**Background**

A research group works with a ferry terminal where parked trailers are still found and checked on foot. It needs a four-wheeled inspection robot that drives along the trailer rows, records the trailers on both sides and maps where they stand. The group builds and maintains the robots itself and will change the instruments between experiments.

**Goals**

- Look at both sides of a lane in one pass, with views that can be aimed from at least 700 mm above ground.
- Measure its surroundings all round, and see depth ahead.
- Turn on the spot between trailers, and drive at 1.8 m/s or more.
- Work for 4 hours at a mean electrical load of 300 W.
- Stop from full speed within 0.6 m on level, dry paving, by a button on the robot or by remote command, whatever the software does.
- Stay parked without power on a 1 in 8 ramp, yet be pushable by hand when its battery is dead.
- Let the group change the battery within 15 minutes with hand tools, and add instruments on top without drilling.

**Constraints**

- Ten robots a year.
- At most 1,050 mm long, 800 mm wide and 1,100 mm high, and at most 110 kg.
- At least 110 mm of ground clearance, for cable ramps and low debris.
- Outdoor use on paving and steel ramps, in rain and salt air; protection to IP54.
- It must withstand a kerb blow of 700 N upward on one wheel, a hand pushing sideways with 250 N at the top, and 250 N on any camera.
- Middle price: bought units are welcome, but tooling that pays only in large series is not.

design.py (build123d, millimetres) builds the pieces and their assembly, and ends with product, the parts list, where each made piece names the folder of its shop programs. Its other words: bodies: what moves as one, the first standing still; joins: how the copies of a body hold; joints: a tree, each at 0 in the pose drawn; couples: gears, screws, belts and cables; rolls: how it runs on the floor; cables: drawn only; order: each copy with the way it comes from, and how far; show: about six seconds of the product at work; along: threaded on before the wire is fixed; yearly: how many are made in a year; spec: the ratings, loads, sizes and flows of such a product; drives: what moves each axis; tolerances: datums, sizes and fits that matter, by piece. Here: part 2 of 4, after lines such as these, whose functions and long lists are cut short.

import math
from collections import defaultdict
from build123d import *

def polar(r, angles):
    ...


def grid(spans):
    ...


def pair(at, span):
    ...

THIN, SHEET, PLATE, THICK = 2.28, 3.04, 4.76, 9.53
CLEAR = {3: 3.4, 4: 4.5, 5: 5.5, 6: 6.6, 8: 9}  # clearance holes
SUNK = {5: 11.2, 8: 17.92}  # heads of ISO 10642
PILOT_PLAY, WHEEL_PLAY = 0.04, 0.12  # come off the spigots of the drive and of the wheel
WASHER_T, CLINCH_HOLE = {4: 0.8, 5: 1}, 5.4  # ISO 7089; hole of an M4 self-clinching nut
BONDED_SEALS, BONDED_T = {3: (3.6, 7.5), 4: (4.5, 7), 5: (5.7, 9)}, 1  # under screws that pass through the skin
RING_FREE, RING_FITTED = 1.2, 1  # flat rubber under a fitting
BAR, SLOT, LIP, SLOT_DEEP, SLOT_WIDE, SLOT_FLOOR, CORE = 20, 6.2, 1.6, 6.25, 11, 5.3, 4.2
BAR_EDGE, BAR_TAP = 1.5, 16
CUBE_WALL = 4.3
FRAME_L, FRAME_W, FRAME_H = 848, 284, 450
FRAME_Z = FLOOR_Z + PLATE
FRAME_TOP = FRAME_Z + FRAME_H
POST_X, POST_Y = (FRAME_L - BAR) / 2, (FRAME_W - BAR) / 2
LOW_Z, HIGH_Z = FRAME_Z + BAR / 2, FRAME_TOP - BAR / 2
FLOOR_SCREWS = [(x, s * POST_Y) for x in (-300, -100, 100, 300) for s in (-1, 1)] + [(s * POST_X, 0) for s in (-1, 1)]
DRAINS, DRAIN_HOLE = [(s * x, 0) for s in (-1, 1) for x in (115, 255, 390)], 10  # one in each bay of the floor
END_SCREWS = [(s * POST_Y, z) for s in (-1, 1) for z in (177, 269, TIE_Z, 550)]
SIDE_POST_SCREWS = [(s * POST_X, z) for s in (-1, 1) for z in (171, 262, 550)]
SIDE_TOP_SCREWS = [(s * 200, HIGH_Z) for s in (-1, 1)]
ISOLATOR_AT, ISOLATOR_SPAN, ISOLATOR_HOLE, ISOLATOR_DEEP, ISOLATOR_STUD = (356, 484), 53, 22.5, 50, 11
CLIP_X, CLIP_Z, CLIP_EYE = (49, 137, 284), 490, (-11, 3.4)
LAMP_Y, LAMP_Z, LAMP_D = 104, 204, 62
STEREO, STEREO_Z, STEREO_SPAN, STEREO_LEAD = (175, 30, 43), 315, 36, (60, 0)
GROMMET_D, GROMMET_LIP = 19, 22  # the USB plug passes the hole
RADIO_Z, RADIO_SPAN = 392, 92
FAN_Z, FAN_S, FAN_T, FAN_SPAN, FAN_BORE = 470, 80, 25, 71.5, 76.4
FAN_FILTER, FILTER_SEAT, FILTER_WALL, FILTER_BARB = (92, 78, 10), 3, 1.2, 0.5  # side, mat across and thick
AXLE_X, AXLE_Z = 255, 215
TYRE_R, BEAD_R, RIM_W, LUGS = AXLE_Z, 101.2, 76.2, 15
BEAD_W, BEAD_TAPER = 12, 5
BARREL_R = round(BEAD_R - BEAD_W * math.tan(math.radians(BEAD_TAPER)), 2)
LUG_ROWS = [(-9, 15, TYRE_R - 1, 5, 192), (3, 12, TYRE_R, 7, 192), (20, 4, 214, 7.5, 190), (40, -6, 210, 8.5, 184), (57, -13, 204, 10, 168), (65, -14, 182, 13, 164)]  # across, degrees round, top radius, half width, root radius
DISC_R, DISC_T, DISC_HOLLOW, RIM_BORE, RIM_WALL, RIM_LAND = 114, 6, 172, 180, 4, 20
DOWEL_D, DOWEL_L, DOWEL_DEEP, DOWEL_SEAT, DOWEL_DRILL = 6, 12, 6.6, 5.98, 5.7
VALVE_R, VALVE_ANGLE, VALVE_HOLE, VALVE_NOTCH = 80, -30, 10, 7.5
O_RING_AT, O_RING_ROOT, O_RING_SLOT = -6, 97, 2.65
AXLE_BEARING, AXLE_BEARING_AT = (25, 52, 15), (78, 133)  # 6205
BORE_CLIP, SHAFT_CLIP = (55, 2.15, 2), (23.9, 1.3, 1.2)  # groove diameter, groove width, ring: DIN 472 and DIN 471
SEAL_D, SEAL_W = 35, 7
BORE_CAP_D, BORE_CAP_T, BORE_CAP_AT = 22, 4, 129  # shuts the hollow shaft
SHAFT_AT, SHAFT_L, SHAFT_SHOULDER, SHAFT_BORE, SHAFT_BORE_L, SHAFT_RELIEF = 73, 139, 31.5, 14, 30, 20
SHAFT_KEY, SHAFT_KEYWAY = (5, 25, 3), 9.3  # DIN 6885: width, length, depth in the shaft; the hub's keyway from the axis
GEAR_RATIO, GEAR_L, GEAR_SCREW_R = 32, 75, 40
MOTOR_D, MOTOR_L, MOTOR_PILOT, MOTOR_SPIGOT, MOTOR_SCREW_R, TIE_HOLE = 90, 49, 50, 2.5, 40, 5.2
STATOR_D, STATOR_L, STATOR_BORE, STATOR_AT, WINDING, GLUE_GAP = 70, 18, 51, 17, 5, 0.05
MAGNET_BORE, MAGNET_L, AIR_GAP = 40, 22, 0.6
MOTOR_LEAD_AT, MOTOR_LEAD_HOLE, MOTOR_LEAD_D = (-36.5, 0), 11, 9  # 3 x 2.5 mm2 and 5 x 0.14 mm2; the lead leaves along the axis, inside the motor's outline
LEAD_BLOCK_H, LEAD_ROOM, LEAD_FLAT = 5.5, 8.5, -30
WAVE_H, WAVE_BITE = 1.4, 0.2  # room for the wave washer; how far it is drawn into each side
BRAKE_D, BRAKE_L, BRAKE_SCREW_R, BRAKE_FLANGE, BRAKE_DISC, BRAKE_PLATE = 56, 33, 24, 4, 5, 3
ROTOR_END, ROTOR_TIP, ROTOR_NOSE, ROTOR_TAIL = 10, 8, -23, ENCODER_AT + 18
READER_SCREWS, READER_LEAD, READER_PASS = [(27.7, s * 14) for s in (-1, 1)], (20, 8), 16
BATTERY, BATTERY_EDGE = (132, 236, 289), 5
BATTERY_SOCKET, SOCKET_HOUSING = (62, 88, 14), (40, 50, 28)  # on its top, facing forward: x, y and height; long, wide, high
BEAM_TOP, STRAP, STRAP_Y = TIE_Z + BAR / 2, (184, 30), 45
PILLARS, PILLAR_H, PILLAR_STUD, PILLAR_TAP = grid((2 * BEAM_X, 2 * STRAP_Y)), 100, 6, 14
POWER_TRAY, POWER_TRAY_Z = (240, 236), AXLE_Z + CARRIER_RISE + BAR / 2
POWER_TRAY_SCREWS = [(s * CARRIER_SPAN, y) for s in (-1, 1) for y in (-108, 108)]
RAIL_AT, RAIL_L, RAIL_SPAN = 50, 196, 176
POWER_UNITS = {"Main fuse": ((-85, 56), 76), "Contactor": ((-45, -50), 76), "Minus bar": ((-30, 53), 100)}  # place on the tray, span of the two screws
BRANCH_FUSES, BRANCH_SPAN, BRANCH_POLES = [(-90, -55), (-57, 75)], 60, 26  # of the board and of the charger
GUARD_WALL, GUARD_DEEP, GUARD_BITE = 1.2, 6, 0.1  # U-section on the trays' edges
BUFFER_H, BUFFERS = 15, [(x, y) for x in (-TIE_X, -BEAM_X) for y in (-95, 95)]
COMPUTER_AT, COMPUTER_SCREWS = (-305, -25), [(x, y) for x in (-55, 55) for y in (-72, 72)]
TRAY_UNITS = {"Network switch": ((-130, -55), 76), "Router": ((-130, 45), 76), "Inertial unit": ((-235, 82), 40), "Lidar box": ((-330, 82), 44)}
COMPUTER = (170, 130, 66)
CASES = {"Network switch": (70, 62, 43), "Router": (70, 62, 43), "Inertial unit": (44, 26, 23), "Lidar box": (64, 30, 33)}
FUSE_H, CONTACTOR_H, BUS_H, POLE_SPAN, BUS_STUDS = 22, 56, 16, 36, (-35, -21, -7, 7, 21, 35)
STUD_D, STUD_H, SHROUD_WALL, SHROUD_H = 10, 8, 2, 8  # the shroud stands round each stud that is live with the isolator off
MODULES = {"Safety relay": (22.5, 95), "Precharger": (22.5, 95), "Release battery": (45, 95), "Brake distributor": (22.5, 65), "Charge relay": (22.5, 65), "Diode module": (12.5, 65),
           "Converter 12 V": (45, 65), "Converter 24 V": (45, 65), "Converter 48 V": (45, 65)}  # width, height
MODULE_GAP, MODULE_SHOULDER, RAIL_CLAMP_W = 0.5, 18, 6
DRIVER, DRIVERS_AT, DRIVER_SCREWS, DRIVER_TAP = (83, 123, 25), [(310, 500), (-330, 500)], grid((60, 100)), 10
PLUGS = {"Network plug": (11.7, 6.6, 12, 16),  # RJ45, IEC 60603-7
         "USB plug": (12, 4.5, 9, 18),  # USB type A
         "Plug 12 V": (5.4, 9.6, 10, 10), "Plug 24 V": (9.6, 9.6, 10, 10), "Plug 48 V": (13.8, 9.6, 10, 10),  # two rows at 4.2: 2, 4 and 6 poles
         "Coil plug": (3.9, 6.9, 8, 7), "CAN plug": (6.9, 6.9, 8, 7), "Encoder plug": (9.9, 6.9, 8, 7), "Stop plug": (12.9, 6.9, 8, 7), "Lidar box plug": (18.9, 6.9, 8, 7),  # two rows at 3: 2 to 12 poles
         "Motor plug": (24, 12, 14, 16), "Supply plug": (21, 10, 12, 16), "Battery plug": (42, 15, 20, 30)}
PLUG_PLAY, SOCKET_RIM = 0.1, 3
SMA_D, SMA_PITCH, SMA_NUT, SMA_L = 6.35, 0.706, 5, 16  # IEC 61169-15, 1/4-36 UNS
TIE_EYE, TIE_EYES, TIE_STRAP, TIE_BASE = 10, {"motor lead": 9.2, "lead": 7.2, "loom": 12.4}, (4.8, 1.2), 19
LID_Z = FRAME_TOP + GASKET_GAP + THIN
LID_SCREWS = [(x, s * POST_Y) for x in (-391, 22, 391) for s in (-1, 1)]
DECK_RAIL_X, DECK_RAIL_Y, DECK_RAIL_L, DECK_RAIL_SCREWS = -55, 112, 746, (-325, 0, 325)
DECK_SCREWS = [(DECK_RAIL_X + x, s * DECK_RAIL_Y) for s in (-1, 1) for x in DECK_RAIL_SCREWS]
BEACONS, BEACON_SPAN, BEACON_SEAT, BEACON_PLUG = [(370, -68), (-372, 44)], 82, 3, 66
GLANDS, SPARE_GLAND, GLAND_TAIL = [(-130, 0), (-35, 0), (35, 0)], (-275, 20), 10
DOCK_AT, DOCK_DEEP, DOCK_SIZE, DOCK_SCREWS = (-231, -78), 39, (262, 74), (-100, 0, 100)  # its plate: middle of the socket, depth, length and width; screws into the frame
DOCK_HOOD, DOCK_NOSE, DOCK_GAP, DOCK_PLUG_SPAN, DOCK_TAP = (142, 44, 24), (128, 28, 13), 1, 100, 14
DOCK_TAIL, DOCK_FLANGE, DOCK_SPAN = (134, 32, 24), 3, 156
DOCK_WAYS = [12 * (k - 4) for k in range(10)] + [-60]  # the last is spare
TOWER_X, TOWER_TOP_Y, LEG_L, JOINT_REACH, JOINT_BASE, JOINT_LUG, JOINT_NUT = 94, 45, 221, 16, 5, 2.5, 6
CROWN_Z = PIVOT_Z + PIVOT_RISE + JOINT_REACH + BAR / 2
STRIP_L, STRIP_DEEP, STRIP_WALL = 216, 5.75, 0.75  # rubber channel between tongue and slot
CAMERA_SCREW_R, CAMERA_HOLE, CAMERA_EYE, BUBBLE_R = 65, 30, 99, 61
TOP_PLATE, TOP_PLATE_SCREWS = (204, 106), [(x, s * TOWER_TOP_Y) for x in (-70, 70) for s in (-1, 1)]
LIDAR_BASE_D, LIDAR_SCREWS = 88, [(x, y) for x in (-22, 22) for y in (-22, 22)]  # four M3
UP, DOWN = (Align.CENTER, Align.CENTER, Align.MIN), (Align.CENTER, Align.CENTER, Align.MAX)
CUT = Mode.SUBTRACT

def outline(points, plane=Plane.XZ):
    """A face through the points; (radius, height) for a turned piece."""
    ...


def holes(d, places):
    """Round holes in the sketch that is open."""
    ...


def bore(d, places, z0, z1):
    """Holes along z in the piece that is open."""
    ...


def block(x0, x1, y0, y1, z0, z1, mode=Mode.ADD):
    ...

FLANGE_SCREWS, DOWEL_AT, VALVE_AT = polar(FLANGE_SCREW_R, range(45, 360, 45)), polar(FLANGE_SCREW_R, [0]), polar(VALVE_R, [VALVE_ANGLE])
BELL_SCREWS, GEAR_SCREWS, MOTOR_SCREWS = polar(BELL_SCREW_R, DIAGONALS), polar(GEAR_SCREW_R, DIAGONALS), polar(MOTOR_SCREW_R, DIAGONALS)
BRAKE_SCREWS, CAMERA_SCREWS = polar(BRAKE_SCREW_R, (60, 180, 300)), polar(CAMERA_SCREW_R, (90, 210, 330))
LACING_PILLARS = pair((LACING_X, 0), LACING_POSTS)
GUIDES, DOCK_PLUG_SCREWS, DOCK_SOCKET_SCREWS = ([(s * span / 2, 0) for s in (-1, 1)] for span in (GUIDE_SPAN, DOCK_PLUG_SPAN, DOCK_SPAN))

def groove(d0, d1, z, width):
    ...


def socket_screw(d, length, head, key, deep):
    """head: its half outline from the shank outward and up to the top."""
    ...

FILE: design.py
def button_screw(d, length):  # ISO 7380
    r, h, key = 0.95 * d, 0.55 * d, {3: 2, 4: 2.5, 5: 3}[d]
    return socket_screw(d, length, [(d / 2, 0), (r, 0), (r, 0.15 * h), (0.88 * r, 0.45 * h), (0.68 * r, 0.76 * h), (0.42 * r, h)], key, 0.6 * h)


def sunk_screw(d, length):  # ISO 10642
    return socket_screw(d, length, [(d / 2, (d - SUNK[d]) / 2), (SUNK[d] / 2, 0)], {5: 3, 8: 5}[d], 0.44 * d)


def nut(d, flats, height):
    with BuildPart() as body:
        with BuildSketch():
            RegularPolygon(flats / 2, 6, major_radius=False)
            holes(d, [(0, 0)])
        extrude(amount=height)
    return body.part


def make_lock_nut():  # ISO 10511 M4
    with BuildPart() as body:
        add(nut(4, 7, 3.2))
        revolve(outline([(2, 3.2), (3.3, 3.2), (2.8, 5), (2, 5)]), Axis.Z)
    return body.part


def make_clinch_nut():
    with BuildPart() as body:
        revolve(outline([(2, -0.9), (CLINCH_HOLE / 2, -0.9), (CLINCH_HOLE / 2, 0), (3.95, 0), (3.95, 2), (2, 2)]), Axis.Z)
    return body.part


def make_slot_nut():
    """Its shoulders lie on z = 0 and the slot runs along x; the sprung ball presses on the slot's floor and keeps it in its place."""
    right, ball = [(2.9, 1.3), (2.9, 0), (5, 0), (5, -1.6), (3.5, -3.1)], 1.7
    with BuildPart() as body:
        extrude(outline(right + [(-y, z) for y, z in right[::-1]], Plane.YZ.offset(-4.5)), amount=13, dir=(1, 0, 0))
        with Locations((5.5, 0, LIP - SLOT_DEEP + ball)):
            Sphere(ball)
        bore(5, [(0, 0)], -4, 2)
    return body.part


def make_pillar():
    with BuildPart() as pillar:
        with BuildSketch():
            RegularPolygon(4, 6, major_radius=False)
        extrude(amount=PILLAR_H)
        Cylinder(2.5, PILLAR_STUD, align=DOWN)
        bore(5, [(0, 0)], PILLAR_H - PILLAR_TAP, PILLAR_H)
    return pillar.part


def make_drain_valve():
    """z = 0 lies on the floor. Its lips open to water from above and shut against spray from below."""
    r = DRAIN_HOLE / 2 + 0.2
    with BuildPart() as valve:
        revolve(outline([(3, 0.6), (r + 1, 0.6), (r + 1.8, 0), (r, 0), (r, -PLATE), (r + 0.5, -PLATE), (4, -PLATE - 2.5), (1, -PLATE - 8), (0, -PLATE - 8), (0, -PLATE - 7), (3, -PLATE - 1.5)]), Axis.Z)
    return valve.part


def sleeve(inner, outer, height):
    with BuildPart() as body:
        revolve(groove(inner, outer, 0, height), Axis.Z)
    return body.part


def ring_seat(d):
    """Room for the sealing ring round the thread of the fitting that is open."""
    revolve(groove(d, d + 6, 0, RING_FITTED), Axis.Z, mode=CUT)


def bearing_ring(sizes, outer):
    """A sealed ball bearing's inner ring, or its outer ring with balls and seals."""
    inside, outside, width = sizes[0] / 2, sizes[1] / 2, sizes[2]
    split, rim, edge = inside + 0.32 * (outside - inside), outside - 0.26 * (outside - inside), width / 20
    half = [(split + 0.05, 0.3), (rim, 0.3), (rim, 0), (outside - edge, 0), (outside, edge)] if outer else [(split, 0), (inside + edge, 0), (inside, edge)]
    with BuildPart() as ring:
        revolve(outline(half + [(r, width - z) for r, z in half[::-1]]), Axis.Z)
    return ring.part


def make_bore_circlip():  # DIN 472 52 x 2
    r = BORE_CLIP[0] / 2
    with BuildPart() as ring:
        with BuildSketch():
            Circle(r)
            holes(2 * r - 7.5, [(0, -0.9)])
            with Locations(*polar(r - 3.5, (255, 285))):
                Circle(3.2)
                Circle(1.25, mode=CUT)
            Rectangle(7.6, 2 * r, align=(Align.CENTER, Align.MAX), mode=CUT)
        extrude(amount=BORE_CLIP[2])
    return ring.part


def make_shaft_circlip():  # DIN 471 25 x 1.2
    r = SHAFT_CLIP[0] / 2
    with BuildPart() as ring:
        with BuildSketch():
            with Locations((0, 0.6)):
                Circle(r + 2.4)
            with Locations(*polar(r + 2.3, (254, 286))):
                Circle(2.1)
                Circle(1, mode=CUT)
            Circle(r, mode=CUT)
            Rectangle(4.2, 2 * r, align=(Align.CENTER, Align.MAX), mode=CUT)
        extrude(amount=SHAFT_CLIP[2])
    return ring.part


def make_shaft_seal():
    """The air side lies on z = 0."""
    r, out = SEAL_D / 2, AXLE_BEARING[1] / 2
    with BuildPart() as seal:
        revolve(outline([(out - 0.6, 0), (out, 0.7), (out, 6.3), (out - 0.6, SEAL_W), (out - 2.3, SEAL_W), (out - 2.3, 2), (r + 2.1, 2), (r + 1.8, 3), (r + 2.6, 5), (r + 2.1, 6.6), (r + 1.6, 6.6), (r, 5), (r + 1.4, 1.4), (r, 0.7), (r, 0.3), (r + 1.5, 0)]), Axis.Z)
    return seal.part


def make_bore_cap():
    r, wall = BORE_CAP_D / 2 + 0.2, 1
    with BuildPart() as cap:
        revolve(outline([(r - wall, 0), (r - 0.5, 0), (r, 0.6), (r, BORE_CAP_T), (0, BORE_CAP_T), (0, BORE_CAP_T - wall), (r - wall, BORE_CAP_T - wall)]), Axis.Z)
    return cap.part


def make_o_ring():
    with BuildPart() as ring:
        Torus(O_RING_ROOT / 2 + 1, 1)
    return ring.part


def make_wave_washer():
    rise = (WAVE_H + 2 * WAVE_BITE - 0.3) / 2
    rims = [Edge.make_spline([(x, y, rise + rise * math.cos(math.radians(30 * k))) for k, (x, y) in enumerate(polar(r, range(0, 360, 10)))], periodic=True) for r in (11.5, 13.8)]
    with BuildPart() as washer:
        extrude(Face.make_surface_from_curves(*rims), amount=0.3, dir=(0, 0, 1))
    return washer.part


def parallel_key(width, length):  # DIN 6885 A
    with BuildPart() as key:
        with BuildSketch():
            SlotOverall(length, width)
        extrude(amount=width)
    return key.part


def make_dowel():  # ISO 2338
    with BuildPart() as pin:
        Cylinder(DOWEL_D / 2, DOWEL_L, align=UP)
        chamfer(pin.edges().filter_by(GeomType.CIRCLE), 0.3)
    return pin.part


def make_corner_cube():
    """Three bars meet it on -x, -y and -z."""
    half, head = BAR / 2, SUNK[5] / 2
    with BuildPart() as way:
        revolve(outline([(0, -half), (CLEAR[5] / 2, -half), (CLEAR[5] / 2, CUBE_WALL - half - head + CLEAR[5] / 2), (head + 0.1, CUBE_WALL - half + 0.1), (head + 0.1, CUBE_WALL - half + 0.6), (0, CUBE_WALL - half + 0.6)]), Axis.Z)
        block(-head - 0.1, head + 0.1, -head - 0.1, head + 0.1, CUBE_WALL - half + 0.1, half)
    with BuildPart() as cube:
        Box(BAR, BAR, BAR)
        with Locations(Rot(0, 0, 0), Rot(0, 90, 0), Rot(-90, 0, 0)):
            add(way.part, mode=CUT)
    return cube.part


def make_pivot_joint_half():
    """Half of a profile pivot joint: its foot lies on z = 0, its pivot runs along x."""
    half = BAR / 2
    with BuildPart() as joint:
        block(-half, half, -half, half, 0, JOINT_BASE)
        for x in (half - JOINT_LUG, JOINT_LUG - half):
            with BuildSketch(Plane.YZ.offset(x)):
                Polygon((-half, JOINT_BASE), (half, JOINT_BASE), (9, JOINT_REACH), (-9, JOINT_REACH), align=None)
                with Locations((0, JOINT_REACH)):
                    Circle(9)
                    Circle(2.6, mode=CUT)
            extrude(amount=JOINT_LUG)
        bore(CLEAR[5], [(0, 0)], 0, JOINT_BASE)
    return joint.part


def make_pivot_joint_nut():
    """Lies between the lugs; its corners on +x meet the joint's foot, so that it cannot turn."""
    with BuildPart() as body:
        with BuildSketch():
            Circle(7)
            Polygon((0, -7), (8, -9), (8, 9), (0, 7), align=None)
            Circle(2.5, mode=CUT)
        extrude(amount=JOINT_NUT)
    return body.part


def make_panel_strip():
    """Along z; its mouth lies on x = 0."""
    half = SLOT / 2
    with BuildPart() as strip:
        block(0, STRIP_DEEP, -half, half, -STRIP_L / 2, STRIP_L / 2)
        block(0, STRIP_DEEP - STRIP_WALL, STRIP_WALL - half, half - STRIP_WALL, -STRIP_L / 2, STRIP_L / 2, CUT)
    return strip.part


def make_end_cap():
    with BuildPart() as cap:
        with BuildSketch():
            RectangleRounded(BAR, BAR, BAR_EDGE)
        extrude(amount=2)
        Cylinder(CORE / 2 + 0.04, 4, align=DOWN)
    return cap.part


def make_buffer():
    with BuildPart() as buffer:
        revolve(outline([(0, -5), (2.5, -5), (2.5, 0), (10, 0), (10, 2), (9, BUFFER_H / 2), (10, BUFFER_H - 2), (10, BUFFER_H), (2.5, BUFFER_H), (2.5, BUFFER_H - 6), (0, BUFFER_H - 6)]), Axis.Z)
    return buffer.part


def make_cable_clip():
    """A P-clip that grips a 4.5 mm cable along y; the screw is at the origin."""
    with BuildPart() as clip:
        with BuildSketch(Plane.XZ):
            with Locations(CLIP_EYE):
                Circle(CLIP_EYE[1])
            Polygon((CLIP_EYE[0], 0), (5, 0), (5, 2.4), (CLIP_EYE[0], 2.4), align=None)
            holes(4.4, [CLIP_EYE])
        extrude(amount=5, both=True)
        bore(4.4, [(0, 0)], 0, 3)
    return clip.part


def cable_tie(kind, in_slot):
    """A tie on its mount, drawn round the most that it holds; z = 0 lies on the carrier and the cables run along x. A profile's slot takes an arrowhead, whose wings snap behind the lips."""
    eye, (strap, thick) = TIE_EYES[kind] / 2, TIE_STRAP
    with BuildPart() as tie:
        if in_slot:
            barb, tip = SLOT / 2 + 0.5, 0.25 - SLOT_DEEP
            right = [(0.8, 0), (0.8, tip + 1.4), (barb - 0.9, -LIP), (barb, -LIP), (1.2, tip)]
            extrude(outline(right + [(-y, z) for y, z in right[::-1]], Plane.YZ), amount=3.5, both=True)
            with GridLocations(10, 0, 2, 1):
                Box(2, SLOT - 0.2, LIP, align=DOWN)  # keep it square to the slot
        Box(*[12 if in_slot else TIE_BASE] * 2, 2, align=UP)
        Box(strap + 3, 5, TIE_EYE - eye - 0.3, align=UP)
        with BuildSketch(Plane.YZ):
            with Locations((0, TIE_EYE)):
                Circle(eye + thick)
                Circle(eye, mode=CUT)
        extrude(amount=strap / 2, both=True)
    return tie.part


def edge_guard(length):
    """Along x; the sheet's edge lies on z = 0 and the sheet below it."""
    half = SHEET / 2
    right = [(half, 0), (half, 2 - GUARD_DEEP), (half - GUARD_BITE, 1 - GUARD_DEEP), (half + 0.3, -GUARD_DEEP), (half + GUARD_WALL, -GUARD_DEEP), (half + GUARD_WALL, GUARD_WALL / 2), (half + GUARD_WALL / 2, GUARD_WALL)]
    with BuildPart() as guard:
        extrude(outline(right + [(-y, z) for y, z in right[::-1]], Plane.YZ), amount=length / 2, both=True)
    return guard.part


def make_gland():
    """Its two halves close round a lead that has its plugs on; drawn tight on a 6 mm cable."""
    with BuildPart() as gland:
        add(nut(14, 26, 5.5))
        revolve(outline([(7, -GLAND_TAIL), (10, -GLAND_TAIL), (10, 5.5), (12, 5.5), (12, 18), (9, 21), (2.9, 21), (2.9, 10), (7, 8)]), Axis.Z)
        ring_seat(20)
    return gland.part


def make_blanking_plug():
    """Shuts the lid's spare gland hole until a new lead needs it."""
    with BuildPart() as plug:
        revolve(outline([(0, -GLAND_TAIL), (10, -GLAND_TAIL), (10, 0), (14, 0), (14, 4), (13, 5), (0, 5)]), Axis.Z)
        ring_seat(20)
        block(-14, 14, -1, 1, 3, 5, CUT)
    return plug.part


# ---------------------------------------------------------------- Tyre

def tyre_room(inset):
    """The room inside the tyre, less inset all round."""
    foot, toe = BARREL_R + inset, RIM_W / 2 - BEAD_W - inset
    with BuildSketch(Plane.XZ) as room:
        with BuildLine():
            Polyline((116, toe), (foot, toe), (foot, -toe), (116, -toe))
            for s in (-1, 1):
                ThreePointArc((116, s * toe), (155, s * (56 - inset)), (182 - inset, s * (46 - inset)))
            ThreePointArc((182 - inset, inset - 46), (189 - inset, 0), (182 - inset, 46 - inset))
        make_face()
    return room.sketch


def lug(side):
    with BuildPart() as bar:
        for across, angle, top, half, root in LUG_ROWS:
            with BuildSketch(Plane.XY.offset(side * across).rotated((0, 0, angle + side * 90 / LUGS))):
                Polygon((root, -half - 5), (top, -half), (top, half), (root, half + 5), align=None)
        loft(ruled=True)
    return bar.part


def make_tyre():
    half, lugs, ribs = RIM_W / 2, [lug(1), lug(-1)], []
    bead = [(DISC_R + 1, half), (BEAD_R, half), (BARREL_R, half - BEAD_W)]
    with BuildPart() as tyre:
        with BuildSketch(Plane.XZ):
            with BuildLine():
                Polyline(*bead, *[(r, -z) for r, z in bead[::-1]])
                for s in (-1, 1):
                    Line((DISC_R + 1, s * half), (DISC_R + 3, s * (half + 7)))  # the rib that guards the rim
                    wall = ThreePointArc((DISC_R + 3, s * (half + 7)), (156, s * 63), (189, s * 51))
                    ribs += [wall @ u for u in (0.15, 0.45)]
                ThreePointArc((189, -51), (197, 0), (189, 51))
            make_face()
            with Locations(*ribs):
                Circle(1)  # rings on the side wall
        revolve(axis=Axis.Z)
        with PolarLocations(0, LUGS):
            add(lugs)
        revolve(tyre_room(0), Axis.Z, mode=CUT)
    return tyre.part


def make_inner_tube():
    top = RIM_W / 2 + DISC_T + 16
    with BuildPart() as tube:
        revolve(tyre_room(0), Axis.Z)
        with BuildLine(Plane.XZ.rotated((0, 0, VALVE_ANGLE))) as stem:
            FilletPolyline((BARREL_R + 1, 0), (VALVE_R, 0), (VALVE_R, top), radius=10)
        with BuildSketch(Plane((*VALVE_AT[0], top))):
            Circle(3.5)
        sweep(path=stem.line)
        with Locations((*VALVE_AT[0], top + 2)):
            Cylinder(4.5, 12, align=DOWN)  # dust cap
        revolve(tyre_room(1.5), Axis.Z, mode=CUT)
    return tube.part


# ---------------------------------------------------------------- Bought parts of the drive

def make_gearbox_case():
    """z = 0 is the output flange's face."""
    r, back, pilot = MOTOR_D / 2, -GEAR_L, (AXLE_BEARING[1] - PILOT_PLAY) / 2
    with BuildPart() as case:
        revolve(outline([(8.55, 3), (pilot - 0.5, 3), (pilot, 2.5), (pilot, 0), (r, 0), (r, -10), (32, -10), (32, back + 12), (r, back + 12), (r, back), (MOTOR_PILOT / 2, back), (MOTOR_PILOT / 2, back + 3),
                         (12.05, back + 3), (12.05, -52), (25, -52), (25, -18), (8.55, -18)]), Axis.Z)
        bore(5, GEAR_SCREWS, -10, 0)
        bore(4, MOTOR_SCREWS, back, back + 12)
    return case.part


def make_gearbox_output():
    r, (width, length, deep) = (SHAFT_BORE - 0.02) / 2, SHAFT_KEY
    with BuildPart() as shaft:
        revolve(outline([(0, 36), (r - 0.5, 36), (r, 35.5), (r, 4), (8.5, 4), (8.5, -18.05), (24.5, -18.05), (24.5, -40), (0, -40)]), Axis.Z)
        with BuildSketch(Plane.YZ.offset(SHAFT_BORE / 2)):
            with Locations((0, 21)):
                SlotOverall(length, width, rotation=90)
        extrude(amount=-deep, mode=CUT)
    return shaft.part


def make_gearbox_input():
    mouth, r = 3.5 - GEAR_L, ROTOR_END / 2
    with BuildPart() as hub:
        revolve(outline([(r, mouth), (12, mouth), (12, -51.95), (14, -51.95), (14, -47), (5, -47), (5, -40.1), (0, -40.1), (0, -50), (r, -50)]), Axis.Z)
        block(0, r + 1.4, -1.5, 1.5, mouth, -51, CUT)
    return hub.part


def make_stator():
    with BuildPart() as stack:
        add(sleeve(STATOR_BORE, STATOR_D, STATOR_L))
        with PolarLocations(STATOR_BORE / 2, 18):
            Box(2.4, 1.2, STATOR_L, align=UP, mode=CUT)
    return stack.part


def make_windings():
    inner, outer, top = STATOR_BORE / 2 + 1.3, STATOR_D / 2 - 2, STATOR_L + WINDING
    with BuildPart() as coils:
        for foot, end, s in ((0, -WINDING, 1), (STATOR_L, top, -1)):
            revolve(outline([(inner, foot), (outer, foot), (outer, end + 1.5 * s), (outer - 1.5, end), (inner + 1.5, end), (inner, end + 1.5 * s)]), Axis.Z)
            with Locations((0, 0, end)):
                with PolarLocations((inner + outer) / 2, 18, 10):
                    Box(9, 1, 1.5 * WINDING, mode=CUT)
        revolve(groove(STATOR_BORE + 1, 2 * outer - 2, top, 1.2), Axis.Z)  # board of the Hall sensors
        with BuildSketch(Plane.XY.offset(top + 1.2)):  # lead block
            with Locations((MOTOR_LEAD_AT[0] + 2.5, 0)):
                SlotCenterToCenter(5, MOTOR_LEAD_HOLE - 1)
        extrude(amount=LEAD_BLOCK_H - 1.2)
    return coils.part


def make_lead_bush():
    """Guards the motor's lead in the end shield; its collar lies on z = 0."""
    lead, r = MOTOR_LEAD_D / 2, MOTOR_LEAD_HOLE / 2 + 0.2
    with BuildPart() as bush:
        revolve(outline([(lead, 1.5), (r + 1, 1.5), (r + 1, 0), (r, 0), (r, -8), (r - 0.4, -9), (lead, -9)]), Axis.Z)
    return bush.part


def make_magnet_ring():
    outer = STATOR_BORE - 2 * AIR_GAP
    with BuildPart() as ring:
        add(sleeve(MAGNET_BORE, outer, MAGNET_L))
        with PolarLocations(outer / 2, 20):
            Box(5.4, 0.5, MAGNET_L, align=UP, mode=CUT)
    return ring.part


def make_brake_body():
    low = BRAKE_FLANGE + BRAKE_DISC + BRAKE_PLATE
    with BuildPart() as body:
        revolve(outline([(9.5, low), (BRAKE_D / 2, low), (BRAKE_D / 2, BRAKE_L - 0.8), (BRAKE_D / 2 - 0.8, BRAKE_L), (19, BRAKE_L), (19, BRAKE_L - 0.8), (9.5, BRAKE_L - 0.8)]), Axis.Z)
        with Locations(*BRAKE_SCREWS):
            Cylinder(2.75, low + 1, align=UP)
        add(sleeve(19, BRAKE_D, BRAKE_FLANGE))
        bore(3.2, BRAKE_SCREWS, 0, BRAKE_L)
    return body.part


def make_brake_armature():
    low = BRAKE_FLANGE + BRAKE_DISC
    with BuildPart() as plate:
        revolve(groove(19, BRAKE_D - 1, low, BRAKE_PLATE), Axis.Z)
        bore(5.9, BRAKE_SCREWS, low, low + BRAKE_PLATE)
    return plate.part


def make_brake_disc():
    r, low, air = ROTOR_END / 2, BRAKE_FLANGE, 0.3
    with BuildPart() as disc:
        revolve(outline([(r, low), (9, low), (9, low + air), (20.5, low + air), (20.5, low + BRAKE_DISC - air), (9, low + BRAKE_DISC - air), (9, low + 14), (r, low + 14)]), Axis.Z)
        block(0, r + 1.4, -1.5, 1.5, low, low + 14, CUT)
    return disc.part


def make_encoder_reader():
    with BuildPart() as reader:
        block(10.7, 35.7, -17.5, 17.5, 0, 10)
        fillet(reader.edges().filter_by(Axis.Z), 1.5)
        bore(3.4, READER_SCREWS, 0, 10)
        bore(5.8, READER_SCREWS, 6.8, 10)
        with Locations((*READER_LEAD, 10)):
            Cylinder(3.4, 4, align=UP)
    return reader.part


def make_encoder_ring():
    with BuildPart() as ring:
        revolve(outline([(ROTOR_TIP / 2, 0), (10.2, 0), (10.2, 10), (7.5, 10), (7.5, 18), (ROTOR_TIP / 2, 18)]), Axis.Z)
        with Locations(Location((0, 0, 14), (0, 90, 0))):
            Cylinder(1.5, 8, align=UP, mode=CUT)
    return ring.part


def make_set_screw():  # ISO 4026 M3 x 4
    with BuildPart() as screw:
        revolve(outline([(0, 0), (1.5, 0), (1.5, -3.5), (1, -4), (0, -4)]), Axis.Z)
        with BuildSketch():
            RegularPolygon(0.75, 6, major_radius=False)
        extrude(amount=-2, mode=CUT)
    return screw.part


# ---------------------------------------------------------------- Sensors, lights and controls

def make_camera_housing():
    """z = 0 lies on the tower's side."""
    with BuildPart() as housing:
        with BuildSketch(Plane.XZ):
            with BuildLine():
                Polyline((79, 64), (76, 64), (76, 60), (72, 60), (72, 40), (12, 40), (12, 34), (0, 34), (0, 0), (82, 0), (82.5, 1), (82.5, 28))
                ThreePointArc((82.5, 28), (81.7, 46), (79, 64))
            make_face()
        revolve(axis=Axis.Z)
        revolve(groove(163.5, 170, 5, 0.8), Axis.Z, mode=CUT)  # seam between base and cover
        for s in (-1, 1):
            with BuildSketch(Plane.YZ.offset(s * 80)):
                with Locations((0, 51)):
                    SlotOverall(18, 5.5)
            extrude(amount=s * 3, mode=CUT)  # recesses of the trim ring's two catches
        bore(4, CAMERA_SCREWS, 0, 10)
        bore(20, [(0, 0)], 0, 22)  # network socket
    return housing.part


def make_camera_trim():
    with BuildPart() as trim:
        revolve(outline([(BUBBLE_R, 60), (76, 60), (76, 64), (77.5, 64), (76.5, 67), (66, 78), (BUBBLE_R, 79)]), Axis.Z)
    return trim.part


def make_camera_bubble():
    with BuildPart() as bubble:
        with BuildSketch(Plane.XZ):
            with BuildLine():
                for r in (BUBBLE_R, BUBBLE_R - 2):
                    Line((r, 62), (r, CAMERA_EYE))
                    CenterArc((0, CAMERA_EYE), r, 0, 90)
                Line((BUBBLE_R, 62), (BUBBLE_R - 2, 62))
                Line((0, CAMERA_EYE + BUBBLE_R), (0, CAMERA_EYE + BUBBLE_R - 2))
            make_face()
        revolve(axis=Axis.Z)
    return bubble.part


def camera_ball(x0, x1, hole):
    """A slice of the black ball inside the bubble, about the tilt axis x."""
    r = BUBBLE_R - 6
    rim = lambda x: (x, math.sqrt(r * r - x * x))
    with BuildPart() as ball:
        with BuildSketch(Plane.XY.offset(CAMERA_EYE)):
            with BuildLine():
                Polyline(rim(x0), (x0, hole), (x1, hole), rim(x1))
                ThreePointArc(rim(x0), rim((x0 + x1) / 2), rim(x1))
            make_face()
        revolve(axis=Axis((0, 0, CAMERA_EYE), (1, 0, 0)))
    return ball.part


def make_camera_platform():
    """Turns on the housing; its two cheeks hold the pan and the tilt motor."""
    with BuildPart() as platform:
        revolve(outline([(0, 34.1), (11.95, 34.1), (11.95, 40.1), (56, 40.1), (56, 43), (0, 43)]), Axis.Z)
        add([camera_ball(24.1, 53, 0), camera_ball(-53, -24.1, 0)])
        for x0, x1 in ((25, 37), (-37, -25)):
            block(x0, x1, -18, 18, 43, 70)
        with Locations(Location((0, 0, CAMERA_EYE), (0, 90, 0))):
            Cylinder(3.97, 50)
    return platform.part


def make_camera_block():
    top = CAMERA_EYE + BUBBLE_R - 6
    with BuildPart() as head:
        add(camera_ball(-24, 24, 4))
        revolve(outline([(0, top - 8), (8, top - 9), (13, top - 11), (19, top - 3), (19, top + 1), (0, top + 1)]), Axis.Z, mode=CUT)  # the lens
    return head.part


def make_lidar_foot():
    with BuildPart() as foot:
        revolve(outline([(0, 0), (43, 0), (43, 3), (38, 21), (8, 21), (8, 16), (0, 16)]), Axis.Z)
        with Locations((0, 0, 4)):
            with PolarLocations(43, 29, 200, 320, endpoint=True):
                Box(13, 3.4, 17, align=UP, mode=CUT)
        with Locations(Location((-35, 0, 9), (0, -90, 0))):
            Cylinder(7, 12, align=UP)  # socket
        bore(3, LIDAR_SCREWS, 0, 8)
    return foot.part


def make_lidar_plug():
    with BuildPart() as plug:
        revolve(outline([(0, 0), (6.5, 0), (6.5, 12), (5.5, 13), (5.5, 24), (4, 32), (0, 32)]), Axis.Z)
    return plug.part


def make_lidar_window():
    with BuildPart() as window:
        revolve(groove(68, 72, 21, 28), Axis.Z)
    return window.part


def make_lidar_cap():
    with BuildPart() as cap:
        revolve(outline([(0, 49), (39, 49), (40, 50), (40, 72), (38.5, 73.5), (0, 73.5)]), Axis.Z)
        with Locations((0, 0, 55)):
            with PolarLocations(33, 30):
                Box(18, 3, 19, align=UP, mode=CUT)
    return cap.part


def make_lidar_rotor():
    with BuildPart() as rotor:
        revolve(outline([(0, 16.1), (7.95, 16.1), (7.95, 21.1), (31, 21.1), (31, 48.5), (0, 48.5)]), Axis.Z)
        with Locations(*[Location((24, y, 35), (0, 90, 0)) for y in (-11, 11)]):
            Cylinder(9, 10, align=UP, mode=CUT)  # sending and receiving lens
    return rotor.part


def make_stereo_camera():
    """z = 0 is its back."""
    length, high, deep = STEREO
    with BuildPart() as camera:
        with BuildSketch():
            RectangleRounded(length, high, 11)
        extrude(amount=deep)
        chamfer(camera.edges().group_by(Axis.Z)[-1], 1)
        with BuildSketch(Plane.XY.offset(deep)):
            RectangleRounded(length - 6, high - 6, 8)
        extrude(amount=-1, mode=CUT)
        with Locations((-60, 0, deep - 0.9), (60, 0, deep - 0.9)):
            Cone(6, 10.5, 4, align=DOWN, mode=CUT)
        with BuildSketch(Plane.XY.offset(deep - 1)):
            with Locations((39, 0)):
                SlotOverall(10, 4)
        extrude(amount=-0.6, mode=CUT)  # window of the status light
        bore(3, [(s * STEREO_SPAN / 2, 0) for s in (-1, 1)], 0, 6)
    return camera.part


def make_lamp_body():
    r = LAMP_D / 2
    with BuildPart() as body:
        revolve(outline([(0, -14), (6, -14), (6, 0), (r, 0), (r, 13), (r - 2, 13), (r - 2, 7), (0, 7)]), Axis.Z)
        ring_seat(12)
    return body.part


def make_lamp_lens():
    r = LAMP_D / 2 - 2
    with BuildPart() as lens:
        revolve(outline([(0, 7), (r, 7), (r, 14), (r - 1.5, 15.5), (0, 15.5)]), Axis.Z)
        with Locations(*[(x, y, 15.5) for x, y in [(0, 0), *polar(10.5, range(0, 360, 60)), *polar(21, range(15, 360, 30))]]):
            Cone(1.5, 4.6, 3, align=DOWN, mode=CUT)  # a cup over each LED
    return lens.part


def make_beacon_foot():
    screws = pair((0, 0), BEACON_SPAN)
    with BuildPart() as foot:
        revolve(outline([(0, RING_FITTED), (47, RING_FITTED), (47, 0), (48, 0), (48, 7), (45, 13), (36, 21), (0, 21)]), Axis.Z)
        bore(CLEAR[4], screws, 0, 21)
        bore(10, screws, BEACON_SEAT, 21)
    return foot.part


def make_beacon_gasket():
    with BuildPart() as gasket:
        Cylinder(46.5, RING_FREE, align=UP)
        bore(CLEAR[4], pair((0, 0), BEACON_SPAN), 0, RING_FREE)
    return gasket.part


def make_beacon_lens():
    with BuildPart() as lens:
        ribs = [point for z in (21, 24.5, 28) for point in ((34, z), (35, z + 1), (35, z + 2.5))]
        revolve(outline([(0, 21), *ribs, (34, 31.5), (34, 48), (0, 48)]), Axis.Z)
    return lens.part


def make_beacon_cap():
    with BuildPart() as cap:
        revolve(outline([(0, 48), (35, 48), (35, 53), (33, 55.5), (22, 57), (0, 57.5)]), Axis.Z)
    return cap.part


def make_beacon_plug():
    """A right-angle feed-through; its nose points to +x."""
    with BuildPart() as plug:
        revolve(outline([(0, -12), (6, -12), (6, 0), (9, 0), (9, 4), (7.5, 5), (7.5, 21), (5, 24), (0, 24)]), Axis.Z)
        ring_seat(12)
        with Locations(Location((0, 0, 14), (0, 90, 0))):
            Cylinder(6, 15, align=UP)
    return plug.part


def make_stop_collar():
    with BuildPart() as body:
        revolve(outline([(0, -13), (11, -13), (11, 0), (17, 0), (17, 16), (8, 16), (8, 2), (0, 2)]), Axis.Z)
        ring_seat(22)
    return body.part


def make_stop_contacts():
    with BuildPart() as contacts:
        block(-10, 10, -10, 10, -19, -13)
        for x in (-10, 0.3):
            block(x, x + 9.7, -19, 19, -47, -19)
    return contacts.part


def make_stop_head():
    with BuildPart() as head:
        revolve(outline([(0, 7), (7.95, 7), (7.95, 22), (17.3, 22), (17.3, 13), (19.3, 13), (19.3, 24), (20, 25), (20, 29), (18.5, 30.5), (0, 31.5)]), Axis.Z)
    return head.part


def make_stub_antenna():
    with BuildPart() as antenna:
        revolve(outline([(0, -12), (6, -12), (6, 0), (13.5, 0), (13, 58), (11.5, 60), (0, 60)]), Axis.Z)
        ring_seat(12)
    return antenna.part


def dome(inset=0):
    with BuildPart() as shell:
        with BuildSketch():
            RectangleRounded(132 - 2 * inset, 132 - 2 * inset, 44 - inset)
        extrude(amount=43 - inset)
        fillet(shell.edges().group_by(Axis.Z)[-1], 30 - inset)
    return shell.part


def make_dome_antenna():
    with BuildPart() as antenna:
        add(dome())
        for turn in (0, 90):  # seams across the top
            Box(140, 0.8, 50, rotation=(0, 0, turn), align=UP, mode=CUT)
        add(dome(0.5))
        Cylinder(10, 16, align=DOWN)
        ring_seat(20)
    return antenna.part

def make_isolator():
    """z = 0 lies on the panel's inner face; the barrel stands out along +z."""
    screws = [(s * ISOLATOR_SPAN / 2, 0) for s in (-1, 1)]
    with BuildPart() as body:
        with BuildSketch():
            SlotOverall(ISOLATOR_SPAN + 16, 30)
        extrude(amount=-6)
        revolve(outline([(0, 12 - ISOLATOR_DEEP), (20, 12 - ISOLATOR_DEEP), (20, 0), (11, 0), (11, 17), (5, 17), (5, 3), (0, 3)]), Axis.Z)
        with Locations(*[(s * ISOLATOR_STUD, 0, 12 - ISOLATOR_DEEP) for s in (-1, 1)]):
            Cylinder(STUD_D / 2 + SHROUD_WALL, 12 + SHROUD_H, align=DOWN)  # shrouded terminal studs
        bore(STUD_D, [(s * ISOLATOR_STUD, 0) for s in (-1, 1)], -ISOLATOR_DEEP - SHROUD_H, -ISOLATOR_DEEP)
        bore(5, screws, -6, 0)
    return body.part


def make_isolator_key():
    with BuildPart() as key:
        revolve(outline([(0, 3.05), (4.95, 3.05), (4.95, 17.05), (9, 17.05), (9, 29), (0, 29)]), Axis.Z)
        with BuildSketch(Plane.XY.offset(19)):
            with Locations((18, 0)):
                SlotOverall(46, 12)
        extrude(amount=9)
    return key.part


def make_charge_socket():
    """Its three contacts are sleeves, sunk in the insulator."""
    with BuildPart() as socket:
        revolve(outline([(0, -22), (10, -22), (10, 0), (14, 0), (14, 3), (12, 3), (12, 12), (10, 12), (10, 2), (8, 2), (8, 11), (0, 11)]), Axis.Z)
        bore(2.6, polar(4.5, (90, 210, 330)), 0, 11)
        block(-1, 1, -8, -6.5, 2, 11, CUT)  # keyway
        ring_seat(20)
    return socket.part


def make_charge_socket_cap():
    with BuildPart() as cap:
        revolve(outline([(12, 3), (14, 3), (14, 13), (13, 14), (0, 14), (0, 12), (12, 12)]), Axis.Z)
    return cap.part


def make_reset_button():
    with BuildPart() as button:
        revolve(outline([(0, -18), (8, -18), (8, 0), (11, 0), (11, 2.5), (10, 3.5), (5, 3.5), (0, 2.8)]), Axis.Z)
        ring_seat(16)
    return button.part


def make_release_switch():
    with BuildPart() as body:
        revolve(outline([(0, -13), (11, -13), (11, 0), (15, 0), (15, 10), (14, 11), (6, 11), (6, 2), (0, 2)]), Axis.Z)
        ring_seat(22)
    return body.part


def make_release_key():
    with BuildPart() as key:
        revolve(outline([(0, 2.05), (5.95, 2.05), (5.95, 12), (0, 12)]), Axis.Z)
        with BuildSketch(Plane.YZ):
            with Locations((0, 22.5)):
                Circle(11)
        extrude(amount=1.25, both=True)
    return key.part


def make_fan_frame():
    """The outlet lies on z = 0."""
    with BuildPart() as frame:
        with BuildSketch(Plane.XY, Plane.XY.offset(FAN_T - 4)):
            RectangleRounded(FAN_S, FAN_S, 3.5)
        extrude(amount=4)
        Cylinder(FAN_S / 2 - 0.2, FAN_T, align=UP)
        bore(FAN_BORE, [(0, 0)], 0, FAN_T)
        Cylinder(17.5, 3, align=UP)
        with PolarLocations(27.5, 4):
            Box(23, 4, 3, align=UP)
        Cylinder(2, 15, align=UP)
        bore(4.3, grid((FAN_SPAN, FAN_SPAN)), 0, FAN_T)
    return frame.part


def make_fan_rotor():
    with BuildPart() as rotor:
        revolve(outline([(2.03, 3.1), (17.5, 3.1), (17.5, 23), (16, 24.5), (0, 24.5), (0, 15.05), (2.03, 15.05)]), Axis.Z)
        with PolarLocations(25.5, 7):
            with Locations((0, 0, 13.5)):
                Box(20.5, 22, 1.2, rotation=(45, 0, 0))
    return rotor.part


def make_fan_filter_base():
    side, across, thick = FAN_FILTER
    with BuildPart() as base:
        with BuildSketch():
            RectangleRounded(side, side, 6)
            holes(across, [(0, 0)])
            holes(CLEAR[4], grid((FAN_SPAN, FAN_SPAN)))
        extrude(amount=thick)
        bore(9, grid((FAN_SPAN, FAN_SPAN)), FILTER_SEAT, thick)
        with Locations(*[(s * side / 2, 0, 0.5) for s in (-1, 1)]):
            Box(2, 14, 2.5, align=UP, mode=CUT)  # catches of the cover
    return base.part


def make_fan_filter_cover():
    """Clips over the base, so that the mat is changed from outside with no tool."""
    (side, across, thick), top = FAN_FILTER, 3
    wall = side / 2 + 0.2
    with BuildPart() as louvres:
        with BuildSketch(Plane.XY.offset(0.8)):
            RectangleRounded(2 * (wall + FILTER_WALL), 2 * (wall + FILTER_WALL), 6.2 + FILTER_WALL)
        extrude(amount=thick + top - 0.8)
        with BuildSketch():
            RectangleRounded(2 * wall, 2 * wall, 6.2)
        extrude(amount=thick, mode=CUT)
        for s in (-1, 1):
            tip = side / 2 - FILTER_BARB
            extrude(outline([(s * wall, 0.8), (s * tip, 2.3), (s * tip, 2.6), (s * wall, 3.2)]), amount=6, both=True)
            block(-side, side, s * 6.5 - 0.5, s * 6.5 + 0.5, 0, thick, CUT)  # slits beside the two arms
        for y in range(-30, 31, 6):
            with Locations(Location((0, y, thick + top / 2), (35, 0, 0))):
                Box(2 * round(math.sqrt((across / 2) ** 2 - (abs(y) + 5) ** 2)), 3, 3 * top, mode=CUT)
    return louvres.part


def make_fan_filter_gasket():
    side, across = FAN_FILTER[:2]
    with BuildPart() as gasket:
        with BuildSketch():
            RectangleRounded(side, side, 6)
            holes(across, [(0, 0)])
            holes(CLEAR[4], grid((FAN_SPAN, FAN_SPAN)))
        extrude(amount=RING_FREE)
    return gasket.part


def make_fan_filter_mat():
    with BuildPart() as mat:
        Cylinder(FAN_FILTER[1] / 2, RING_FITTED + FAN_FILTER[2], align=UP)
    return mat.part


def make_grommet():
    """The panel lies between its collar, on z = 0, and its barb."""
    r, lip = GROMMET_D / 2 + 0.3, GROMMET_LIP / 2
    with BuildPart() as grommet:
        revolve(outline([(2.1, 2), (lip - 1, 2), (lip, 0), (r, 0), (r, -SHEET), (r + 0.5, -SHEET), (r - 0.6, -SHEET - 2.8), (2.1, -SHEET - 2.8)]), Axis.Z)
    return grommet.part


# ---------------------------------------------------------------- Electrical units

def cased(length, width, height, screws, foot=2):
    """A case on a foot plate whose ears, on +y and -y, take M4 screws."""
    with BuildPart() as unit:
        with BuildSketch():
            RectangleRounded(length, width, 2)
        extrude(amount=height)
        with BuildSketch():
            RectangleRounded(2 * max(x for x, _ in screws) + 16, 2 * max(y for _, y in screws) + 10, 3)
            holes(CLEAR[4], screws)
        extrude(amount=foot)
    return unit.part


def on_top(height, places, turn=90):
    """Sockets on a unit's upper face; places: for each its plug, x and y. z points out of a socket, y toward its latch."""
    return [(kind, Location((x, y, height), (0, 0, turn))) for kind, x, y in places]


SOCKETS = {
    "Computer": [(kind, Plane((COMPUTER[0] / 2, 20 * k - 50, 34), (0, 1, 0), (1, 0, 0)).location) for k, kind in enumerate(("USB plug", "Network plug", "Plug 12 V", "CAN plug", "USB plug", "USB plug"))],
    "Network switch": on_top(CASES["Network switch"][2], [("Plug 48 V", 16, 20), ("Network plug", 16, 0), ("Network plug", 16, -20), *[("Network plug", -16, y) for y in (-20, 0, 20)]]),
    "Router": on_top(CASES["Router"][2], [("Plug 12 V", -16, 12), ("Network plug", -16, -12), *[("Antenna plug", 16, y) for y in (-20, 0, 20)]]),
    "Inertial unit": on_top(CASES["Inertial unit"][2], [("USB plug", 0, 0)]),
    "Lidar box": on_top(CASES["Lidar box"][2], [("Lidar box plug", -20, 0), ("Network plug", 0, 0), ("Plug 24 V", 20, 0)]),
    "Contactor": on_top(CONTACTOR_H, [("Coil plug", -10, 0), ("Stop plug", 10, 0)]),
    "Safety relay": on_top(MODULES["Safety relay"][1], [("Stop plug", 0, 0)], 0),
    "Brake distributor": on_top(MODULES["Brake distributor"][1], [("Coil plug", 11 * (1.5 - k), 0) for k in range(4)], 0),
    "Radio stop receiver": [(kind, Location((x, 28, 12), (-90, 0, 0))) for kind, x in (("Antenna plug", -25), ("Stop plug", 25))],
    # The motors' sockets face down, so that their leads stay on the wall
    "Motor driver": [("Motor plug", Location((x, -DRIVER[1] / 2, TIE_EYE), (90, 0, 0))) for x in (-15, 15)]
    + on_top(DRIVER[2], [("Encoder plug", -20, -15), ("Encoder plug", 20, -15), ("Supply plug", 0, -45), ("Stop plug", 0, 10), ("CAN plug", -20, 35), ("CAN plug", 20, 35)], 0),
    "Battery": [("Battery plug", Plane((*BATTERY_SOCKET[:2], BATTERY[2] + BATTERY_SOCKET[2]), (0, 1, 0), (1, 0, 0)).location)],
}


# Sockets left free for new instruments
SPARES = {"Network switch": on_top(CASES["Network switch"][2], [("Network plug", 0, y) for y in (-20, 0, 20)])}


def socket_room(kind):
    """The latch of the plug catches in the keyway."""
    wide, high, deep = (size + PLUG_PLAY for size in PLUGS[kind][:3])
    with BuildPart() as room:
        block(-wide / 2, wide / 2, -high / 2, high / 2, -deep, 0)
        block(-1.6, 1.6, 0, high / 2 + 1.7, -deep, 0)
        block(-1.6, 1.6, 0, high / 2 + 2.4, -deep, -2)
    return room.part


def sockets(name):
    """The sockets of the unit that is open."""
    for kind, place in [*SOCKETS.get(name, ()), *SPARES.get(name, ())]:
        with Locations(place * Pos(0, 0, SOCKET_RIM)):
            if kind in PLUGS:
                Box(PLUGS[kind][0] + 4, PLUGS[kind][1] + 7, 2 * SOCKET_RIM, align=DOWN)
                add(socket_room(kind), mode=CUT)
            else:
                Cylinder(SMA_D / 2, 2 * SMA_NUT)


def latch_plug(kind):
    """z = 0 lies on the socket's rim."""
    wide, high, deep, grip = PLUGS[kind]
    top = high / 2
    with BuildPart() as plug:
        Box(wide, high, deep, align=DOWN)
        chamfer(plug.edges().group_by(Axis.Z)[0], 0.5)
        Box(wide + 2, high, grip, align=UP)
        latch = [(top, 0.6 - deep), (top + 1.6, 1.6 - deep), (top + 1.6, -4.5), (top + 2.2, -2.05), (top + 1.6, -2.05), (top + 1.6, 6), (top + 0.9, 6), (top + 0.9, 2.4 - deep), (top, 2.4 - deep)]
        extrude(outline(latch, Plane.YZ), amount=1.5, both=True)
    return plug.part


def make_antenna_plug():
    with BuildPart() as plug:
        add(nut(SMA_D, 8, SMA_NUT))
        revolve(outline([(0, SMA_NUT), (3.8, SMA_NUT), (3.8, SMA_NUT + 2), (2.2, SMA_NUT + 2), (2.2, SMA_L), (0, SMA_L)]), Axis.Z)
    return plug.part


def studs(places, z):
    with Locations(*[(x, y, z) for x, y in places]):
        Cylinder(STUD_D / 2, STUD_H, align=UP)


def shrouded_studs(places, z):
    with Locations(*[(x, y, z) for x, y in places]):
        Cylinder(STUD_D / 2 + SHROUD_WALL, STUD_H + SHROUD_H, align=UP)
    bore(STUD_D, places, z + STUD_H, z + STUD_H + SHROUD_H)


def make_battery():
    """It has no bare terminal: load and charger share one keyed socket, behind the pack's own fuse."""
    length, width, height = BATTERY
    with BuildPart() as pack:
        with BuildSketch():
            RectangleRounded(length, width, 6)
        extrude(amount=height)
        chamfer(pack.edges().group_by(Axis.Z)[0], BATTERY_EDGE)
        chamfer(pack.edges().group_by(Axis.Z)[-1], 2)
        block(-58, 58, -12, 12, height, height + 38)  # handle
        block(-48, 48, -12, 12, height, height + 30, CUT)
        with Locations((*BATTERY_SOCKET[:2], height)):
            Box(*SOCKET_HOUSING, align=(Align.MAX, Align.CENTER, Align.MIN))
        sockets("Battery")
    return pack.part


def make_dock_plug():
    """z = 0 lies on the lid; the leads enter its hood on +y, through clamps."""
    with BuildPart() as plug:
        with BuildSketch():
            RectangleRounded(*DOCK_HOOD[:2], 4)
        extrude(amount=-DOCK_HOOD[2])
        with BuildSketch(Plane.XY.offset(-DOCK_HOOD[2])):
            RectangleRounded(*DOCK_NOSE[:2], 3)
        extrude(amount=-DOCK_NOSE[2])
        chamfer(plug.edges().group_by(Axis.Z)[0], 2)
        with Locations(*[Location((x, DOCK_HOOD[1] / 2, -TIE_EYE), (90, 0, 0)) for x in DOCK_WAYS]):
            Cylinder(5, 2 * SOCKET_RIM)
        bore(5, DOCK_PLUG_SCREWS, -DOCK_TAP, 0)
    return plug.part


def make_dock_socket():
    """z = 0 lies on the bracket, and the leads leave downward. Its contacts float on the flange, 2 each way, and are made over the last 4 of the plug's travel."""
    top = DOCK_DEEP - DOCK_HOOD[2] - DOCK_GAP
    with BuildPart() as socket:
        with BuildSketch():
            RectangleRounded(DOCK_SPAN + 12, DOCK_HOOD[1], 4)
            holes(CLEAR[4], DOCK_SOCKET_SCREWS)
        extrude(amount=DOCK_FLANGE)
        with BuildSketch(Plane.XY.offset(-DOCK_TAIL[2])):
            RectangleRounded(*DOCK_TAIL[:2], 3)
        extrude(amount=DOCK_TAIL[2] + top)
        with BuildSketch(Plane.XY.offset(top)):
            RectangleRounded(DOCK_NOSE[0] + PLUG_PLAY, DOCK_NOSE[1] + PLUG_PLAY, 3)
        extrude(amount=-DOCK_NOSE[2], mode=CUT)
        with Locations(*[(x, 0, -DOCK_TAIL[2]) for x in DOCK_WAYS]):
            Cylinder(5, 2 * SOCKET_RIM)
    return socket.part


def make_motor_driver():
    """Its base lies on the wall, which is its heat sink."""
    with BuildPart() as driver:
        with BuildSketch():
            RectangleRounded(*DRIVER[:2], 2)
        extrude(amount=DRIVER[2])
        bore(4, DRIVER_SCREWS, 0, DRIVER_TAP)
        sockets("Motor driver")
    return driver.part


def make_main_fuse():
    with BuildPart() as holder:
        add(cased(26, 62, FUSE_H, pair((0, 0), POWER_UNITS["Main fuse"][1])))
        shrouded_studs(pair((0, 0), POLE_SPAN), FUSE_H)
    return holder.part


def make_branch_fuse():
    with BuildPart() as holder:
        add(cased(20, 46, FUSE_H, pair((0, 0), BRANCH_SPAN)))
        shrouded_studs(pair((0, 0), BRANCH_POLES), FUSE_H)
    return holder.part


def make_contactor():
    with BuildPart() as contactor:
        add(cased(44, 62, CONTACTOR_H, pair((0, 0), POWER_UNITS["Contactor"][1])))
        for _, y in pair((0, 0), POLE_SPAN):
            block(-18, 18, y - 6, y + 6, CONTACTOR_H, CONTACTOR_H + STUD_H)  # terminal bars
        sockets("Contactor")
    return contactor.part


def make_minus_bar():
    with BuildPart() as bar:
        add(cased(22, 86, BUS_H, pair((0, 0), POWER_UNITS["Minus bar"][1])))
        studs([(0, y) for y in BUS_STUDS], BUS_H)
    return bar.part


def make_mounting_rail():  # EN 60715, 35 x 7.5
    right = [(13.5, 0), (13.5, 6.5), (17.5, 6.5), (17.5, 7.5), (12.5, 7.5), (12.5, 1)]
    with BuildPart() as rail:
        extrude(outline(right + [(-x, z) for x, z in right[::-1]]), amount=RAIL_L / 2, both=True)
        bore(CLEAR[4], pair((0, 0), RAIL_SPAN), 0, 1)
    return rail.part


def on_rail(width, side):
    """Clips on the mounting rail; side: its outline on +x."""
    right = [(17.55, 7.5), (17.55, 6.45), (16, 6.45), (16, 3), *side]
    with BuildPart() as module:
        extrude(outline(right + [(-x, z) for x, z in right[::-1]]), amount=width / 2, both=True)
    return module.part


def rail_module(name):
    """Its terminals lie on the two shoulders."""
    width, height = MODULES[name]
    with BuildPart() as unit:
        add(on_rail(width, [(45, 3), (45, height - MODULE_SHOULDER), (23, height - MODULE_SHOULDER), (23, height)]))
        sockets(name)
    return unit.part


def make_rail_clamp():
    return on_rail(RAIL_CLAMP_W, [(23, 3), (23, 22), (14, 35)])


def make_computer():
    with BuildPart() as computer:
        add(cased(*COMPUTER, COMPUTER_SCREWS))
        with Locations((0, 0, COMPUTER[2])):
            with GridLocations(0, 10, 1, 12):
                Box(COMPUTER[0], 6, 14, align=DOWN, mode=CUT)
        sockets("Computer")
    return computer.part


def tray_unit(name):
    with BuildPart() as unit:
        add(cased(*CASES[name], pair((0, 0), TRAY_UNITS[name][1])))
        sockets(name)
    return unit.part


def make_radio_receiver():
    screws = [(s * RADIO_SPAN / 2, 0) for s in (-1, 1)]
    with BuildPart() as receiver:
        with BuildSketch():
            RectangleRounded(RADIO_SPAN + 12, 56, 4)
        extrude(amount=24)
        bore(3, screws, 0, 8)
        sockets("Radio stop receiver")
    return receiver.part


# ---------------------------------------------------------------- Where each copy stands, and the order of assembly

X, Y, Z = Vector(1, 0, 0), Vector(0, 1, 0), Vector(0, 0, 1)
PLACES, BODIES, JOINS, JOINTS, COUPLES, DRIVES, TYRES = defaultdict(list), defaultdict(list, chassis=[]), [], [], [], [], []
FLIP = Rot(180, 0, 0)


def at(origin, z=Z, x=None):
    return Plane(origin, x or (Y if abs(z.X) > 0.9 else X), z).location


def up(place):
    return Plane(place).z_dir


def on(frame, points, z=0, turn=Location()):
    return [frame * Pos(x, y, z) * turn for x, y in points]


def copies(name, places, body=None):
    first = len(PLACES[name])
    PLACES[name] += places if isinstance(places, list) else [places]
    names = [f"{name}-{k + 1}" for k in range(first, len(PLACES[name]))]
    if body:
        BODIES[body] += names
    return names


def step(names, way, travel):
    return {"put": names, "from": [round(v, 6) for v in way], "travel": travel}


def fit(name, places, way, travel=30, body=None):
    return step(copies(name, places, body), way, travel)


def screw(name, places, body=None):
    """Screws and nuts that come in along their own axis."""
    places = places if isinstance(places, list) else [places]
    return fit(name, places, up(places[0]), 70 if any(n in name for n in ("x30", "x40", "x45", "x65")) else 30, body)


def sealed(d, name, places, body=None):
    """Screws that pass through the skin, each on a bonded seal."""
    return [screw(f"Bonded seal M{d}", places, body), screw(name, [p * Pos(0, 0, BONDED_T) for p in places], body)]


def group(name, steps, way, travel):
    return [{"group": name, "steps": steps}, step(["@" + name], way, travel)]


TOWER_CORNERS = grid((2, 2))
TOWER_FEET = [at((sx * TOWER_X, sy * DECK_RAIL_Y, LID_Z + BAR), Z, -X * sx) for sx, sy in TOWER_CORNERS]
TOWER_HEADS = [at((sx * TOWER_X, sy * TOWER_TOP_Y, CROWN_Z - BAR / 2), -Z, -X * sx) for sx, sy in TOWER_CORNERS]
UNDER_FRAME, ROOF, ACROSS = [at((x, y, FRAME_Z), -Z, X if y else Y) for x, y in FLOOR_SCREWS], Pos(0, 0, CROWN_Z + BAR / 2), Rot(0, 0, 90)
LACING_FOOT = Pos(AXLE_X, 0, POWER_TRAY_Z + SHEET + PILLAR_H + WASHER_T[5])
DOCK_FIXINGS = [at((DOCK_AT[0] + x, BAR / 2 - POST_Y, HIGH_Z), Y) for x in DOCK_SCREWS]
# Each place on a profile's face where a screw finds a nut; x runs along the slot
SLOT_NUTS = [*UNDER_FRAME, *on(Pos(0, 0, FRAME_TOP), LID_SCREWS),
             *[at((x, s * FRAME_W / 2, z), Y * s, along) for s in (-1, 1) for along, places in ((Z, SIDE_POST_SCREWS), (X, SIDE_TOP_SCREWS)) for x, z in places],
             *[at((s * FRAME_L / 2, y, z), X * s, Z) for s in (-1, 1) for y, z in END_SCREWS],
             *on(Pos(AXLE_X, 0, POWER_TRAY_Z), POWER_TRAY_SCREWS, 0, ACROSS), *on(Pos(0, 0, BEAM_TOP), BUFFERS + PILLARS, 0, ACROSS),
             *on(Pos(0, 0, LID_Z), DECK_SCREWS, 0, FLIP), *TOWER_FEET, *TOWER_HEADS, *on(ROOF, TOP_PLATE_SCREWS),
             *on(LACING_FOOT, LACING_PILLARS, 0, ACROSS * FLIP), *DOCK_FIXINGS]


def loaded(name, place, length, cells=1):
    """A profile and its slot nuts, which slide in from its end before it is fitted."""
    nuts = [(place.inverse() * face).position for face in SLOT_NUTS]
    own = sorted([(p.Z, k) for k, p in enumerate(nuts) if max(abs(p.X), abs(p.Y) / cells) < BAR / 2 + LIP and abs(p.Z) < length / 2])
    return [fit(name, place, Z), *[fit("Slot nut", SLOT_NUTS[k] * Pos(0, 0, -LIP), up(place), round(length / 2 - z + BAR)) for z, k in own]]


def together(steps, way, travel):
    """Puts a piece in with what is already on it."""
    return group(steps[0]["put"][0].lower(), steps, way, travel) if steps[1:] else [step(steps[0]["put"], way, travel)]


def join(a, b, how):
    JOINS.append([a["put"][0] if isinstance(a, dict) else a, b["put"][0] if isinstance(b, dict) else b, how])


def bed(cover, way):
    """Sticks a cover to the bars and cubes on one side of the frame."""
    members = [(f"{name}-{k + 1}", place.position.dot(way)) for name in ("Corner cube", "Sill bar", "Long bar", "Cross bar", "Corner post") for k, place in enumerate(PLACES[name])]
    for member, reach in members:
        if reach > max(r for _, r in members) - 1:
            join(cover, member, "glue")


def hinge(name, parent, place, axis=None, **more):
    JOINTS.append({"name": name, "type": "hinge", "on": parent, "moves": name, "at": list(place.position), "axis": list(axis or up(place))} | more)


# Cable ties. On a panel: its inner face, and for each tie the two other coordinates and the way that its cables run
PANEL_FACES = {"Right panel": (Y, -FRAME_W / 2), "Left panel": (-Y, -FRAME_W / 2), "Front panel": (-X, -FRAME_L / 2), "Lid": (-Z, THIN - LID_Z)}
